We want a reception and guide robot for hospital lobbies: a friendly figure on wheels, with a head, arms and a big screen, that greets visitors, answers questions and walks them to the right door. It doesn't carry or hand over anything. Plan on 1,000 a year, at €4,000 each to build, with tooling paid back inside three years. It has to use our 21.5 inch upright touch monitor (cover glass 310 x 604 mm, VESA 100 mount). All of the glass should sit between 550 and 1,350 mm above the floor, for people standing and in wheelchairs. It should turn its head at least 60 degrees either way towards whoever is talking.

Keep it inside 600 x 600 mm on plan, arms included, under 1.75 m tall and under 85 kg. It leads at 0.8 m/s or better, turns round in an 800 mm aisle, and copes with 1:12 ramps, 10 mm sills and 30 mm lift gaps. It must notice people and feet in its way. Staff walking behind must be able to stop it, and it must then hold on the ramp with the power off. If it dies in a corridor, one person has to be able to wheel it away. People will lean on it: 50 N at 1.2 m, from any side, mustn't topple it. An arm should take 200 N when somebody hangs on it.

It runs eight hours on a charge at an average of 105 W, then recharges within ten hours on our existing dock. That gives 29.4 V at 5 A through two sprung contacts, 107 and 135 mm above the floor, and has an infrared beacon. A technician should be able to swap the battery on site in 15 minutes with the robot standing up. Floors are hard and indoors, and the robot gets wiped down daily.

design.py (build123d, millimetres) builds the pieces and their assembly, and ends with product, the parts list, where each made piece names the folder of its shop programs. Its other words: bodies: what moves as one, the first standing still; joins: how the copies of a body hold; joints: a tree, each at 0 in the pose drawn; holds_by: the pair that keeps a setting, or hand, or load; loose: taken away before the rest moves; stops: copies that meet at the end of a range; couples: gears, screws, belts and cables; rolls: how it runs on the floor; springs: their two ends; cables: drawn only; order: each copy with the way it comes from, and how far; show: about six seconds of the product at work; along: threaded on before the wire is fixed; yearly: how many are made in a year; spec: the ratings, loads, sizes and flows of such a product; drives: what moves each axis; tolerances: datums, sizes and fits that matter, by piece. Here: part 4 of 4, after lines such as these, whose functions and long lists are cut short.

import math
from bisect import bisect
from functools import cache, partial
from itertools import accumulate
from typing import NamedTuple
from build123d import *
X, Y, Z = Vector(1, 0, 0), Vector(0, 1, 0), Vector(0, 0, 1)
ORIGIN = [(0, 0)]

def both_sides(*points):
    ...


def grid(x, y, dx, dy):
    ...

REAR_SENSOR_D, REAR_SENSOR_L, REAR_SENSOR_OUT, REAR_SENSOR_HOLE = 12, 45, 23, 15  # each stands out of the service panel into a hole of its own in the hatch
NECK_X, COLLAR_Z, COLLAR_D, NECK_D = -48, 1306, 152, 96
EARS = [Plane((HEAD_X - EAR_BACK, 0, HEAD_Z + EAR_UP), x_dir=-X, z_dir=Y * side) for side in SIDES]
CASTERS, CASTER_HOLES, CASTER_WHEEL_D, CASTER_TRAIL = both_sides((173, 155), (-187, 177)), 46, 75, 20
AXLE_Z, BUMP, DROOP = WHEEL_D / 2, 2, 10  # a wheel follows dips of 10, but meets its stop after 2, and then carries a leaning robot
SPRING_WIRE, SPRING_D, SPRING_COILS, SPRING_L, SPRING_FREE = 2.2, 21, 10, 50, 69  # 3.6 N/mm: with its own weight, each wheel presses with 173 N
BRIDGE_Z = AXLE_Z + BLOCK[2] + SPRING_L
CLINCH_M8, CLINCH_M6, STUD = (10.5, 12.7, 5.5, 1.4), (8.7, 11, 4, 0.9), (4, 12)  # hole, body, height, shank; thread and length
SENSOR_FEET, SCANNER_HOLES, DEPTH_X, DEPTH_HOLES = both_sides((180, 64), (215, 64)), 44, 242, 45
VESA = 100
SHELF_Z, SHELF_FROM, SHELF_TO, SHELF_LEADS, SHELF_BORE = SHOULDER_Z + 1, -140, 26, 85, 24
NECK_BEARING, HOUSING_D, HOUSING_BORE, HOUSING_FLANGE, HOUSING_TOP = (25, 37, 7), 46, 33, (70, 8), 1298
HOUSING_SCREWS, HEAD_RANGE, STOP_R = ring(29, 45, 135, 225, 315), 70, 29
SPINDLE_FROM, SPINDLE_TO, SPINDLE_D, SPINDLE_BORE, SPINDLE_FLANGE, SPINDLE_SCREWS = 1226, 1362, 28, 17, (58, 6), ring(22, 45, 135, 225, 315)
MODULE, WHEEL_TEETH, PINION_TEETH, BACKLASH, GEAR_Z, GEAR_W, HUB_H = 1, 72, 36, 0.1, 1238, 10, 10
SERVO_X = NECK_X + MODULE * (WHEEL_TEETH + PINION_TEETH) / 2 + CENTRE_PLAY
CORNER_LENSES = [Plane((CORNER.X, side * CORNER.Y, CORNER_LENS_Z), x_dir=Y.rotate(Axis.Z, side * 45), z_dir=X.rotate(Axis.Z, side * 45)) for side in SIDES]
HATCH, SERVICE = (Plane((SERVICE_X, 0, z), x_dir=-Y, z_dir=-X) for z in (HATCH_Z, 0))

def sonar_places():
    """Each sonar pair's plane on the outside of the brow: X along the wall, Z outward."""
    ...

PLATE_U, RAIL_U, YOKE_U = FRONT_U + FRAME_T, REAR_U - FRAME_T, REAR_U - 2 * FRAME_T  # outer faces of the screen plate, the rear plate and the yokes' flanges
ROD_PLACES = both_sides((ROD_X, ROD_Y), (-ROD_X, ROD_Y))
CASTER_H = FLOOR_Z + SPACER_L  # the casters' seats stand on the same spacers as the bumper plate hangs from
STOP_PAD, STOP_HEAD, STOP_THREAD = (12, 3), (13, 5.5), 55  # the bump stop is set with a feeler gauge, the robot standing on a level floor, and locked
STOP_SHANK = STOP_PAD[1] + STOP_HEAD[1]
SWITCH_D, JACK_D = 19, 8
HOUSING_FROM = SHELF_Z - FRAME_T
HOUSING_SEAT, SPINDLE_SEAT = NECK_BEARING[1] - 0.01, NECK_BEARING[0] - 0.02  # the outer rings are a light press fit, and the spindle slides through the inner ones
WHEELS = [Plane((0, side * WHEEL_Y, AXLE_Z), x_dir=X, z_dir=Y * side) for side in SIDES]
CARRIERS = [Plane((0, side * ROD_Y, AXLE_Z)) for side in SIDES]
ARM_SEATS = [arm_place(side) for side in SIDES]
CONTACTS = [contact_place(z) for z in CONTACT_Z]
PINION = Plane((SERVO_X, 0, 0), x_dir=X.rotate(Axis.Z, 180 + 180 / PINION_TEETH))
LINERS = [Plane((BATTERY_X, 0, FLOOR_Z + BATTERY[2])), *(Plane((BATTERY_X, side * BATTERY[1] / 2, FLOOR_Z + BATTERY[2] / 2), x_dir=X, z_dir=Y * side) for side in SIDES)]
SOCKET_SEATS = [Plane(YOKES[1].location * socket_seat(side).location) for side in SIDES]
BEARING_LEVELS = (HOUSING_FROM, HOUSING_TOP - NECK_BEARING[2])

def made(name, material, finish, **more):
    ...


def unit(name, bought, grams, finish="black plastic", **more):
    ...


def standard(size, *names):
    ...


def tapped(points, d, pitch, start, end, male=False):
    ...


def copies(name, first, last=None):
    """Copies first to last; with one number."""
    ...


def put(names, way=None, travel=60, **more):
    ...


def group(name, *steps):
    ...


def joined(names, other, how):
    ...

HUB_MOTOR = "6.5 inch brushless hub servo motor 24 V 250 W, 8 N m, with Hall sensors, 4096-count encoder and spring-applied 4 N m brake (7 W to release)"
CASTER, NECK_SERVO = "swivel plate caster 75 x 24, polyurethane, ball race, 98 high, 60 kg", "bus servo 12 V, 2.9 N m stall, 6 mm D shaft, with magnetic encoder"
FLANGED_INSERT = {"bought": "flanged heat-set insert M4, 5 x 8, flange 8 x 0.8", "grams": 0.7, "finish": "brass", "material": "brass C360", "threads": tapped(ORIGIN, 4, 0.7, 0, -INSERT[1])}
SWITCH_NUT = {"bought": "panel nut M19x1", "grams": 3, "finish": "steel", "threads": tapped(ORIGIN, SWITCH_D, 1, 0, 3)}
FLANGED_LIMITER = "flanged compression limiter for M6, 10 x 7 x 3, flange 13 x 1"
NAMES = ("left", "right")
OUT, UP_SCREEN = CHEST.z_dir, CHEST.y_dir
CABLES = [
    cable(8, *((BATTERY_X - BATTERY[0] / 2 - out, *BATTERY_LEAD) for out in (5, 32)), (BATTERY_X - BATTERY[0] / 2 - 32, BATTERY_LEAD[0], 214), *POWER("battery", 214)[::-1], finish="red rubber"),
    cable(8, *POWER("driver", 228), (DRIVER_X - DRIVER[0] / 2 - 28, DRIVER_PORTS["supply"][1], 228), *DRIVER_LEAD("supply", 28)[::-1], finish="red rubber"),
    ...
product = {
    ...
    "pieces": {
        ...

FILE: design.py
        **made("Battery clamp", "steel DC01", "zinc steel"), **made("Sensor bracket", "steel DC01", "zinc steel"), **made("Battery stop", "steel DC01", "zinc steel"),
        **made("Service panel", "mild steel S235", "zinc steel"),
        **made("Waist bracket", "steel DC01", "zinc steel"), **made("Head bracket", "mild steel S235", "zinc steel"), **made("Charging contact", "brass C360", "nickel"),
        **made("Frame foot", "mild steel S235", "black paint"), **made("Frame post", "mild steel S235", "black paint"), **made("Screen plate", "mild steel S235", "black paint"),
        **made("Rear plate", "mild steel S235", "black paint"), **made("Neck shelf", "mild steel S235", "black paint"),
        **made("Neck housing", "aluminium 6061-T6", "aluminium"), **made("Neck spindle", "aluminium 6061-T6", "aluminium"),
        **made("Neck gear", "free-cutting steel 11SMnPb30", "blackened steel"), **made("Neck pinion", "brass C360", "brass"),
        **made("Power board", "FR4", "green plastic"), **made("Controller board", "FR4", "green plastic"),
        **made("Face board", "FR4", "black plastic"), **made("Light strip", "FR4", "white plastic"),
        **unit("Hub motor stator", HUB_MOTOR, 1450, "steel"), **unit("Hub motor rotor", HUB_MOTOR, 950, "black paint"),
        **unit("Hub brake", HUB_MOTOR, 165, "steel"), **unit("Hub bearing", HUB_MOTOR, 40, "steel"), **unit("Tyre", HUB_MOTOR, 450, "black rubber"),
        **unit("Caster plate", CASTER, 100, "zinc steel"), **unit("Caster fork", CASTER, 120, "zinc steel"), **unit("Caster wheel", CASTER, 110, "grey rubber"),
        **unit("Contact edge", "pressure-sensitive safety edge 21 x 18, 8k2, with clamping groove, 800 long", 230, "black rubber", material="rubber EPDM"),  # drawn thinner at its ends
        **unit("Rebound washer", "rubber washer 12 x 24 x 4", 2, "black rubber", material="rubber NBR"),
        **unit("Bump stop", "hexagon stop bolt M8 x 55 with a polyurethane pad", 25, "zinc steel", threads=tapped(ORIGIN, 8, 1.25, STOP_SHANK, STOP_SHANK + STOP_THREAD, True)),
        **unit("Edge trim", "self-adhesive rubber U edge trim for 6 mm plate, 4 at the nose, 700 long", 45, "black rubber", material="rubber EPDM"),
        **unit("Nose limiter", FLANGED_LIMITER, 2, "zinc steel"), **unit("Panel limiter", FLANGED_LIMITER, 2, "zinc steel"),
        **unit("Guide bush", "PTFE-lined wrapped bronze bush 12 x 14 x 15, ISO 3547", 5, "bronze", material="phosphor bronze"),
        **unit("Battery", "lithium-ion battery pack 25.2 V 45.5 Ah (7S13P 18650 of 3.5 Ah, 29.4 V full) with protection board and thermistor", 5800, "#2a6fd0 plastic"),
        **unit("Battery pad", "self-adhesive foam strip 100 x 20 x 8", 2, "black rubber", material="foam"),
        **unit("Battery liner", "self-adhesive foam tape 20 x 2 with a sliding film face, 240 long", 1, "black rubber", material="foam"),
        **unit("Motor driver", "two-channel hub servo driver 24 V, 15 A a channel, RS485", 430, "black paint"),
        **unit("Converter", "DC-DC converter 24 V to 12 V, 15 A", 280, "aluminium"),
        **unit("Navigation computer", "fanless navigation computer 12 V 25 W, 170 x 170 board", 1300, "aluminium"),
        **unit("Screen computer", "Android computer 12 V 10 W, 4 GB, 32 GB, 2.4 and 5 GHz wireless", 380, "aluminium"),
        **unit("Amplifier", "audio amplifier 12 V, 2 x 10 W", 120, "aluminium"), **unit("Speaker", "boxed speaker 4 ohm 10 W", 220),
        **unit("Card reader", "contactless USB reader for identity and chip cards 5 V 1 W", 90), **unit("Fan", "fan 80 x 25, 12 V 1.5 W", 80),
        **unit("Touchscreen", "21.5 inch capacitive touch monitor 12 V 22 W, 1920 x 1080, with 604 x 310 cover glass", 4800, "#1c2024 plastic",
               threads=tapped(grid(0, 0, VESA, VESA), 4, 0.7, PLATE_U, PLATE_U + 9)),
        **unit("Laser scanner", "2D laser scanner 905 nm, 270 degrees, 10 m, 12 V 3 W", 170, threads=tapped(grid(0, 0, SCANNER_HOLES, SCANNER_HOLES), 3, 0.5, 0, 8)),
        **unit("Depth camera", "USB depth camera 5 V 2 W", 75, threads=tapped(both_sides((0, DEPTH_HOLES / 2)), 3, 0.5, 0, 8)),
        **unit("Sonar", "ultrasonic ranging module 40 kHz, 5 V", 10), **unit("Camera", "USB camera module, 8 megapixels, 5 V 1 W", 10),
        **unit("Microphone", "electret microphone capsule 6 x 5", 1), **unit("Neck servo", NECK_SERVO, 52), **unit("Neck servo output", NECK_SERVO, 9, "steel"),
        **unit("Emergency stop button", "emergency stop button 22 mm, latching, 2 NC, 40 mm head", 45, "#c0181e plastic", threads=tapped(ORIGIN, 22, 1, 0, -14, True)),
        **unit("Stop button nut", "panel nut M22x1", 4, threads=tapped(ORIGIN, 22, 1, 0, 4)),
        **unit("Power switch", "latching push switch 19 mm with raised button, 30 V 5 A", 20, "steel", threads=tapped(ORIGIN, SWITCH_D, 1, 0, -12, True)),
        **unit("Brake release switch", "latching push switch 19 mm with raised red button, 2 changeover contacts, 30 V 5 A", 22, "#c0181e plastic", threads=tapped(ORIGIN, SWITCH_D, 1, 0, -12, True)),
        **{name: SWITCH_NUT for name in ("Power switch nut", "Release switch nut")},
        **unit("Rear sensor", "infrared time-of-flight ranger and dock-beacon receiver, 2 m, 5 V, M12 x 45 barrel", 12, threads=tapped(ORIGIN, REAR_SENSOR_D, 1, 0, -REAR_SENSOR_L, True)),
        **unit("Arm light socket", "M8 panel socket, 2 poles, with lead", 12, threads=tapped(ORIGIN, JACK_D, 1, 0, -12, True)),
        **unit("Ring terminal", "ring terminal M6, 1.5 mm2", 1, "brass", material="copper"),
        **unit("Screen gasket", "self-adhesive foam tape 6.5 x 3", 3, "black rubber", material="foam"),
        **unit("Grommet", "rubber grommet for a 30 hole in 6 mm plate", 6, "black rubber", material="rubber EPDM"),
        **unit("Shelf bush", "push-in rubber cable bush for a 24 bore, 20 inside", 3, "black rubber", material="rubber EPDM"),
        **unit("Spindle bush", "push-in rubber cable bush for a 17 bore", 2, "black rubber", material="rubber EPDM"),
        **unit("Arm lead bush", "slit push-in rubber cable bush for a 6.5 bore", 0.3, "black rubber", material="rubber EPDM"),
        **unit("Edge lead bush", "slit push-in rubber cable bush for a 10 bore", 1, "black rubber", material="rubber EPDM"),
        **unit("Frame nut", "self-clinching nut M8 for a 10.5 hole", 4, "zinc steel", threads=tapped(ORIGIN, 8, 1.25, -CLINCH_M8[3], CLINCH_M8[2])),
        **unit("Cable tie", "nylon cable tie 4.8 x 160", 1, flexible=True),
        **standard("JACK 5.5x2.1", "Charge jack"), **standard("ISO4035 M8x1", "Jack nut", "Socket nut"), **standard("ISO4035 M12x1", "Rear sensor nut"), **standard("MAGNET 6x3", "Hatch magnet"),
        **standard("BEARING 6805", "Neck bearing outer ring", "Neck bearing inner ring"),  # balls and seals are drawn with the outer ring
        # Screws and set screws in metal are put in with medium thread lock; those that touch ABS or PC go in dry.
        **standard("ISO4762 M3x6", "Sensor screw", "Board screw", "Servo screw"),
        **standard("ISO4762 M6x16", "Post screw"), **standard("ISO4762 M6x30", "Axle screw", "Tail weight screw"), **standard("ISO4762 M6x40", "Bumper screw", "Seat screw"), **standard("ISO4762 M8x20", "Frame bolt"),
        **standard("ISO7380 M4x8", "Chest unit screw", "Reader screw", "Bracket screw", "Deck unit screw", "Waist screw", "Rear cover screw", "Shoulder screw", "Head back screw"),
        **standard("ISO7380 M4x10", "Band screw", "Cover screw", "Screen screw", "Front screw", "Spindle screw", "Head front screw", "Head post screw", "Service screw"),
        **standard("ISO7380 M4x12", "Skirt screw", "Cover post screw", "Housing screw"),
        **standard("ISO7380 M4x30", "Fan screw"), **standard("ISO4762 M4x60", "Arm screw"), **standard("ISO7380 M6x10", "Caster screw"),
        **standard("TAPPING 2.9x9.5", "Strip screw", "Face board screw", "Collar screw"), **standard("STUD M4x12", "Driver stud"), **standard("ISO10511 M4", "Driver nut"),
        **standard("ISO4026 M6x8", "Gear set screw"), **standard("ISO4026 M4x6", "Pinion set screw"), **standard("ISO7040 M8", "Rod nut"), **standard("ISO4032 M6", "Contact nut"),
        **standard("ISO4032 M8", "Bump stop nut"), **standard("CLINCH M6", "Yoke nut"), **standard("ISO7380 M6x16", "Nose screw"), **standard("ISO7380 M6x20", "Panel screw"),
        **{f"{place} insert": FLANGED_INSERT for place in ("Base", "Band", "Front", "Waist", "Arm", "Head")},
        **standard("STANDOFF M3x8", "Power board standoff"), **standard("STANDOFF M3x12", "Controller standoff"),
        **standard("ISO2338 5x12", "Foot dowel"), **standard("ISO2338 6x16", "Neck stop pin"),
    },
    "bodies": {
        "chassis": ["Bottom plate-1"],
        **{f"{name} carrier": [f"Axle block-{k}", f"Axle cap-{k}", f"Axle washer-{k}", f"Hub motor stator-{k}", f"Hub brake-{k}", *copies("Guide bush", 8)[k - 1::2], *copies("Axle screw", 4 * k - 3, 4 * k)]
           for k, name in enumerate(NAMES, 1)},
        **{f"{name} wheel": [f"Hub motor rotor-{k}", f"Tyre-{k}", *copies("Hub bearing", 2 * k - 1, 2 * k)] for k, name in enumerate(NAMES, 1)},
        **{f"caster fork {k}": [f"Caster fork-{k}"] for k in range(1, 5)},
        **{f"caster wheel {k}": [f"Caster wheel-{k}"] for k in range(1, 5)},
        "head": ["Neck spindle-1", *copies("Neck bearing inner ring", 2), "Neck gear-1", "Gear set screw-1", "Neck stop pin-3", "Head bracket-1", *copies("Spindle screw", 4), "Spindle bush-1", "Head front-1",
                 *copies("Head insert", 4), "Face board-1", *copies("Face board screw", 4), "Visor-1", "Head back-1", *copies("Head front screw", 4), *copies("Head back screw", 2), "Head band-1", *copies("Ear disc", 2),
                 *copies("Head post", 2), *copies("Head post screw", 2)],
        "hatch": ["Service hatch-1", *copies("Hatch magnet", 3)],
        "pinion": ["Neck servo output-1", "Neck pinion-1", "Pinion set screw-1"],
    },
    "joins": [
        *(join for post in copies("Frame post", 4) for join in joined(["Frame foot-1", "Neck shelf-1"], post, "weld")),  # MIG fillets, in a jig
        *joined(copies("Frame post", 2), "Screen plate-1", "weld"), *joined(copies("Frame post", 3, 4), "Rear plate-1", "weld"),
        *([f"Guide bush-{k}", f"Axle block-{2 - k % 2}", "press"] for k in range(1, 9)),
        *joined(copies("Base insert", 6), "Skirt-1", "press"), *joined(copies("Base insert", 7, 10), "Sonar brow-1", "press"), *joined(copies("Band insert", 4), "Hip band-1", "press"),
        *joined(copies("Front insert", 8), "Torso front-1", "press"), *joined(copies("Waist insert", 2), "Waist cover-1", "press"), *joined(copies("Head insert", 4), "Head front-1", "press"),
        *joined(copies("Base insert", 11, 14), "Rear skirt-1", "press"), *joined(copies("Arm insert", 2), "Arm cover-1", "press"), *joined(copies("Arm insert", 3, 4), "Arm cover-2", "press"),
        *joined(copies("Nose limiter", 2), "Skirt-1", "press"), *joined(copies("Panel limiter", 4), "Back panel-1", "press"),
        *joined(copies("Power board standoff", 4) + copies("Driver stud", 4), "Battery clamp-1", "press"), *joined(copies("Yoke nut", 4), "Rear plate-1", "press"),
        *joined(copies("Controller standoff", 4) + copies("Frame nut", 4) + copies("Foot dowel", 2), "Deck-1", "press"),
        *joined(copies("Neck stop pin", 2) + copies("Neck bearing outer ring", 2), "Neck housing-1", "press"), ["Neck stop pin-3", "Neck gear-1", "press"],
        ["Spindle bush-1", "Neck spindle-1", "press"], *joined(copies("Shelf bush", 2), "Neck shelf-1", "press"), *joined(copies("Arm lead bush", 2), "Upper arm yoke-1", "press"),
        ["Edge lead bush-1", "Bottom plate-1", "press"],
        *joined(copies("Corner lens", 2), "Skirt-1", "glue"), ["Rear lens-1", "Rear skirt-1", "glue"], *joined(copies("Sonar", 5), "Sonar brow-1", "glue"),
        *joined(["Camera-1", *copies("Microphone", 2)], "Shoulder cap-1", "glue"), ["Screen gasket-1", "Torso front-1", "glue"],
        ["Visor-1", "Head front-1", "glue"], ["Head band-1", "Head back-1", "glue"], *joined(copies("Ear disc", 2), "Head band-1", "glue"),
        *joined(["Battery pad-1", *copies("Battery liner", 3)], "Battery clamp-1", "glue"), ["Battery pad-2", "Battery stop-1", "glue"], ["Contact edge-1", "Bumper plate-1", "glue"],
        ["Edge trim-1", "Bottom plate-1", "glue"],
        *joined(copies("Cable tie", 3), "Frame post-3", "tie"), *joined(copies("Cable tie", 4, 6), "Frame post-4", "tie"),
        *joined(copies("Hatch magnet", 3), "Service hatch-1", "glue"),
    ],
    "joints": [
        *({"name": f"{name} suspension", "type": "slide", "on": "chassis", "moves": f"{name} carrier", "at": list(plane.origin), "axis": [0, 0, 1], "range": [-DROOP, BUMP]}
          for name, plane in zip(NAMES, CARRIERS)),
        *({"name": f"{name} wheel", "type": "hinge", "on": f"{name} carrier", "moves": f"{name} wheel", "at": list(plane.origin), "axis": [0, 1, 0]} for name, plane in zip(NAMES, WHEELS)),
        *({"name": f"caster swivel {k}", "type": "hinge", "on": "chassis", "moves": f"caster fork {k}", "at": [x, y, CASTER_H - 9], "axis": [0, 0, 1]} for k, (x, y) in enumerate(CASTERS, 1)),
        *({"name": f"caster wheel {k}", "type": "hinge", "on": f"caster fork {k}", "moves": f"caster wheel {k}", "at": [x - CASTER_TRAIL, y, CASTER_WHEEL_D / 2], "axis": [0, 1, 0]}
          for k, (x, y) in enumerate(CASTERS, 1)),
        {"name": "head turn", "type": "hinge", "on": "chassis", "moves": "head", "at": [NECK_X, 0, HOUSING_TOP], "axis": [0, 0, 1], "range": [-HEAD_RANGE, HEAD_RANGE]},
        {"name": "neck servo", "type": "hinge", "on": "chassis", "moves": "pinion", "at": [SERVO_X, 0, SHELF_Z], "axis": [0, 0, 1]},
        {"name": "hatch", "type": "slide", "on": "chassis", "moves": "hatch", "at": list(HATCH.origin), "axis": [-1, 0, 0], "range": [0, 80], "loose": True,
         "holds_by": ["Hatch magnet-1", "Service panel-1"]},  # all three magnets hold it, and it comes right off
    ],
    "stops": [stop for k, name in enumerate(NAMES, 1) for stop in ({"joint": f"{name} suspension", "at": BUMP, "between": [f"Axle block-{k}", f"Bump stop-{k}"]},
                                                                  {"joint": f"{name} suspension", "at": -DROOP, "between": [f"Axle block-{k}", f"Rebound washer-{k}"]})],
    "springs": [{"copy": f"Suspension spring-{k}", "from": [f"{NAMES[y < 0]} carrier", [x, y, BRIDGE_Z - SPRING_L]], "to": ["chassis", [x, y, BRIDGE_Z]]} for k, (x, y) in enumerate(ROD_PLACES, 1)],
    "couples": [{"follows": "neck servo", "drive": "head turn", "ratio": -WHEEL_TEETH / PINION_TEETH, "between": ["Neck pinion-1", "Neck gear-1"]}],
    "drives": [
        *({"joint": f"{name} wheel", "by": [f"Hub motor stator-{k}", f"Hub motor rotor-{k}"], "rated": 8, "peak": 16, "speed": 675, "brake": True} for k, name in enumerate(NAMES, 1)),  # 1 m/s; peak at the driver's 15 A
        {"joint": "head turn", "by": ["Neck servo-1", "Neck servo output-1"], "rated": 1.8, "peak": 5, "speed": 60},
    ],
    "rolls": {"along": [1, 0, 0], "wheels": [*([f"{name} wheel", f"Tyre-{k}"] for k, name in enumerate(NAMES, 1)), *([f"caster wheel {k}", f"Caster wheel-{k}"] for k in range(1, 5))]},
    "cables": CABLES,
    "order": [
        put("Bottom plate-1"), put("Edge trim-1", X, 220),
        put(copies("Seat spacer", 12), Z), put(copies("Caster seat", 4), Z), put(copies("Seat screw", 12), Z),
        *(put([f"Caster plate-{k}", f"Caster fork-{k}", f"Caster wheel-{k}"], -Z, 110) for k in range(1, 5)), put(copies("Caster screw", 16), -Z, 110),
        put(copies("Nose post", 2), Z), put(copies("Post screw", 13, 14), -Z),
        put(copies("Bumper spacer", 4), -Z), put("Bumper plate-1", -Z), put(copies("Bumper screw", 4), -Z), put("Contact edge-1", X, 220), put("Edge lead bush-1", Z),
        put("Tail weight-1", -Z), put(copies("Tail weight screw", 4), -Z),
        put(copies("Deck post", 6) + copies("Guide rod", 4), Z), put(copies("Post screw", 6), -Z), put(copies("Rebound washer", 4), Z, 130),
        *(step for k, name in enumerate(NAMES, 1) for step in (
            group(f"{name} drive", put(f"Axle block-{k}"), put(copies("Guide bush", 4)[k - 1::2], -Z), put(copies("Guide bush", 5, 8)[k - 1::2], Z),
                  group(f"{name} motor", put([f"Hub motor stator-{k}", f"Hub brake-{k}", f"Hub motor rotor-{k}", f"Tyre-{k}", *copies("Hub bearing", 2 * k - 1, 2 * k)]),
                        put(f"Axle washer-{k}", -WHEELS[k - 1].z_dir)),
                  put(f"@{name} motor", -Z, 140), put(f"Axle cap-{k}", -Z), put(copies("Axle screw", 4 * k - 3, 4 * k), -Z)),
            put(f"@{name} drive", Z, 300))),
        put(copies("Rod nut", 4), -Z),  # tightened with the blocks on, which set the rods' spacing
        put(copies("Suspension spring", 4), Z, 90),
        *(step for k, name in enumerate(NAMES, 1) for step in (group(f"{name} bridge", put(f"Spring bridge-{k}"), put(f"Bump stop-{k}", -Z)), put(f"@{name} bridge", Z, 160))),
        put(copies("Rod nut", 5, 8) + copies("Bump stop nut", 2), Z),
        group("clamp", put("Battery clamp-1"), put(copies("Power board standoff", 4) + copies("Driver stud", 4), -Z, 100), put("Battery pad-1", -X, 30),
              *(put(f"Battery liner-{k}", -plane.z_dir, 30) for k, plane in enumerate(LINERS, 1)), put("Motor driver-1", Z),
              put(copies("Driver nut", 4), Z), put("Power board-1", Z), put(copies("Board screw", 4), Z)),
        put("@clamp", Z, 230), put(copies("Bracket screw", 4), Z),
        group("sensors", put("Sensor bracket-1"), put(["Laser scanner-1", "Depth camera-1"], Z), put(copies("Sensor screw", 6), -Z, 120)),
        put("@sensors", Z, 230), put(copies("Bracket screw", 5, 8), Z),
        group("skirt", put("Skirt-1"), put(copies("Base insert", 6) + copies("Nose limiter", 2), Z),
              *(step for k, plane in enumerate(CORNER_LENSES, 1) for step in (
                  put(f"Corner lens-{k}", plane.z_dir), put(f"Light strip-{k}", path=[list(-plane.z_dir * 30), [0, 0, -260]]), put(copies("Strip screw", 2 * k - 1, 2 * k), -plane.z_dir, 30)))),
        put("@skirt", Z, 280), put(copies("Nose screw", 2), Z),
        group("brow", put("Sonar brow-1"), put(copies("Base insert", 7, 10), Z),
              *(put(f"Sonar-{k}", path=[list(-plane.z_dir * 8), [0, 0, 50]]) for k, plane in enumerate(sonar_places(), 1))),
        group("deck", put("Deck-1"), put(copies("Controller standoff", 4) + copies("Frame nut", 4), -Z), put(copies("Foot dowel", 2), Z), put(copies("Grommet", 5), Z),
              put(copies("Cover post", 4), Z), put(copies("Cover post screw", 4), -Z), put("@brow", -Z), put(copies("Skirt screw", 7, 10), Z)),
        put("@deck", Z), put(copies("Post screw", 7, 12) + copies("Skirt screw", 6), Z),
        put(["Navigation computer-1", "Converter-1", "Controller board-1", "Fan-1"], Z, 100), put(copies("Deck unit screw", 6) + copies("Board screw", 5, 8) + copies("Fan screw", 4), Z),
        group("hips", put("Hip band-1"), put(copies("Band insert", 4), -Z), put("Base cover-1", -Z, 300), put(copies("Band screw", 4), -Z)),
        put("@hips", Z, 220), put(copies("Cover screw", 4), Z, 200),
        group("frame", put("Frame foot-1"), put(copies("Frame post", 4), Z), put("Screen plate-1", OUT),
              group("rear plate", put("Rear plate-1"), put(copies("Yoke nut", 4), OUT)), put("@rear plate", -OUT), put("Neck shelf-1", Z)),
        put("@frame", Z, 380), put(copies("Frame bolt", 2), path=[[0, 0, 170], [120, 0, 0]]), put(copies("Frame bolt", 3, 4), Z, 380),
        put(copies("Shelf bush", 2), Z), put(copies("Cable tie", 6), in_place="tied"),
        group("neck", put("Neck housing-1"), put(copies("Neck stop pin", 2), -Z), put(["Neck bearing outer ring-1", "Neck bearing inner ring-1"], -Z),
              put(["Neck bearing outer ring-2", "Neck bearing inner ring-2"], Z)),
        put("@neck", Z), put(copies("Housing screw", 4), Z), put("Neck spindle-1", Z, 90),
        group("gear", put("Neck gear-1"), put("Neck stop pin-3", Z)),
        put("@gear", path=[[0, 0, -50], [0, 250, 0]]), put("Gear set screw-1", -X, 30),
        put(["Neck servo-1", "Neck servo output-1"], Z), put(copies("Servo screw", 2), Z), put("Neck pinion-1", path=[[0, 0, -26], [100, 0, 0]]),
        put("Pinion set screw-1", -PINION.x_dir, 80),
        put(["Screen computer-1", "Amplifier-1", *copies("Speaker", 2)], -OUT, 200), put(copies("Chest unit screw", 10), -OUT),
        put("Card reader-1", OUT), put(copies("Reader screw", 2), OUT),
        group("chest", put("Torso front-1"), put(copies("Front insert", 8), -OUT), put("Screen gasket-1", OUT)),
        put("@chest", OUT, 200), put(copies("Front screw", 6), -OUT, 170), put(copies("Front screw", 7, 8), -OUT, 450),  # these two through the open tail
        put("Touchscreen-1", OUT, 80), put(copies("Screen screw", 4), -OUT),
        group("waist", put("Waist cover-1"), put(copies("Waist insert", 2), OUT), put("Waist bracket-1", OUT, 150), put(copies("Waist screw", 2), OUT)),
        put("@waist", path=[list(UP_SCREEN * 260), list(-OUT * 300)]), put(copies("Waist screw", 3, 4), -OUT),
        group("shoulders", put("Shoulder cap-1"), put(["Camera-1", *copies("Microphone", 2)], path=[[-10, 0, 0], [0, 0, -60]])),
        put("@shoulders", Z, 120), put(copies("Shoulder screw", 4), Z), put("Neck collar-1", Z, 70), put(copies("Collar screw", 4), Z),
        group("back", put("Back panel-1"), put(["Emergency stop button-1", *copies("Panel limiter", 4)], -OUT), put("Stop button nut-1", OUT),
              group("lower yoke", put("Lower arm yoke-1"),
                    *(step for k, seat in enumerate(SOCKET_SEATS, 1) for step in (put(f"Arm light socket-{k}", seat.z_dir), put(f"Socket nut-{k}", -seat.z_dir, 16)))),
              put("@lower yoke", OUT, 200), put("Upper arm yoke-1", OUT, 200),
              *(step for k, plane in enumerate(ARM_SEATS, 1) for step in (
                  group(f"arm {k}", put(f"Arm light-{k}"), put(copies("Light strip", 2 * k + 3, 2 * k + 4), plane.z_dir), put(copies("Strip screw", 4 * k + 5, 4 * k + 8), plane.z_dir),
                        group(f"arm cover {k}", put(f"Arm cover-{k}"), put(copies("Arm insert", 2 * k - 1, 2 * k), -plane.z_dir)), put(f"@arm cover {k}", plane.z_dir)),
                  put(copies("Arm spacer", 2 * k - 1, 2 * k), plane.z_dir), put(f"@arm {k}", plane.z_dir), put(copies("Arm screw", 2 * k - 1, 2 * k), -plane.z_dir, 70),
                  put(f"Arm lead bush-{k}", -plane.z_dir, 30)))),
        put("@back", -OUT, 250), put(copies("Panel screw", 4), -OUT),
        group("bracket", put("Head bracket-1"), put(copies("Head post", 2), -X), put(copies("Head post screw", 2), X)),
        put("@bracket", Z), put(copies("Spindle screw", 4), Z), put("Spindle bush-1", Z),
        group("face", put("Head front-1"), put(copies("Head insert", 4), -X), put("Face board-1", -X, 90), put(copies("Face board screw", 4), -X), put("Visor-1", X)),
        put("@face", X, 120), put(copies("Head front screw", 4), -X),
        group("nape", put("Head back-1"), put("Head band-1", -X, 170), *(put(f"Ear disc-{k}", ear.z_dir, 30) for k, ear in enumerate(EARS, 1))),
        put("@nape", -X, 160), put(copies("Head back screw", 2), -X),
        group("service", put("Service panel-1"), put(["Power switch-1", "Brake release switch-1", "Charge jack-1", *copies("Rear sensor", 2)], -X),
              put(["Power switch nut-1", "Release switch nut-1", "Jack nut-1", *copies("Rear sensor nut", 2)], X), put(copies("Rear sensor nut", 3, 4), -X)),
        put("@service", -X, 100), put(copies("Service screw", 2), Z),
        put("Battery-1", -X, 330), group("stop", put("Battery stop-1"), put("Battery pad-2", X)), put("@stop", -X), put(copies("Bracket screw", 9, 10), Z),
        group("rear skirt", put("Rear skirt-1"), put(copies("Base insert", 11, 14), Z), put("Rear lens-1", -X), put(copies("Light strip", 3, 4), X, 120), put(copies("Strip screw", 5, 8), X, 30),
              put(copies("Charging contact", 2), CONTACTS[0].z_dir),
              *(put(names, -CONTACTS[0].z_dir, 30) for names in (copies("Contact nut", 2), copies("Ring terminal", 2), copies("Contact nut", 3, 4)))),
        put("@rear skirt", -X, 140), put(copies("Skirt screw", 11, 14), Z),
        put("Rear cover-1", -X, 140), put(copies("Rear cover screw", 2), -X),
        group("hatch", put("Service hatch-1"), put(copies("Hatch magnet", 3), X)), put("@hatch", -X),
    ],
    "show": [
        {"move": {"head turn": -55}, "seconds": 1}, {"light": True, "seconds": 0.5}, {"move": {"head turn": 0, "roll": 700}, "seconds": 2},
        {"move": {"head turn": 60}, "seconds": 1.2}, {"move": {"head turn": 0, "roll": 0}, "seconds": 1.8},
    ],
    "tolerances": {  # the bearing seats
        "Neck housing": {"general": "ISO 2768-mK", "features": [{"at": [HOUSING_SEAT / 2, 0, z - HOUSING_FROM + 3], "size": "JS6", "ra": 0.8} for z in BEARING_LEVELS]},
        "Neck spindle": {"general": "ISO 2768-mK", "features": [{"at": [SPINDLE_SEAT / 2, 0, HOUSING_TOP - SPINDLE_FROM - 3], "size": "js6", "ra": 0.8}]},
    },
    "spec": {"size": [540, 505, 1550], "grams": 82000, "volts": 25.2, "watts": 105, "run_hours": 8},
}
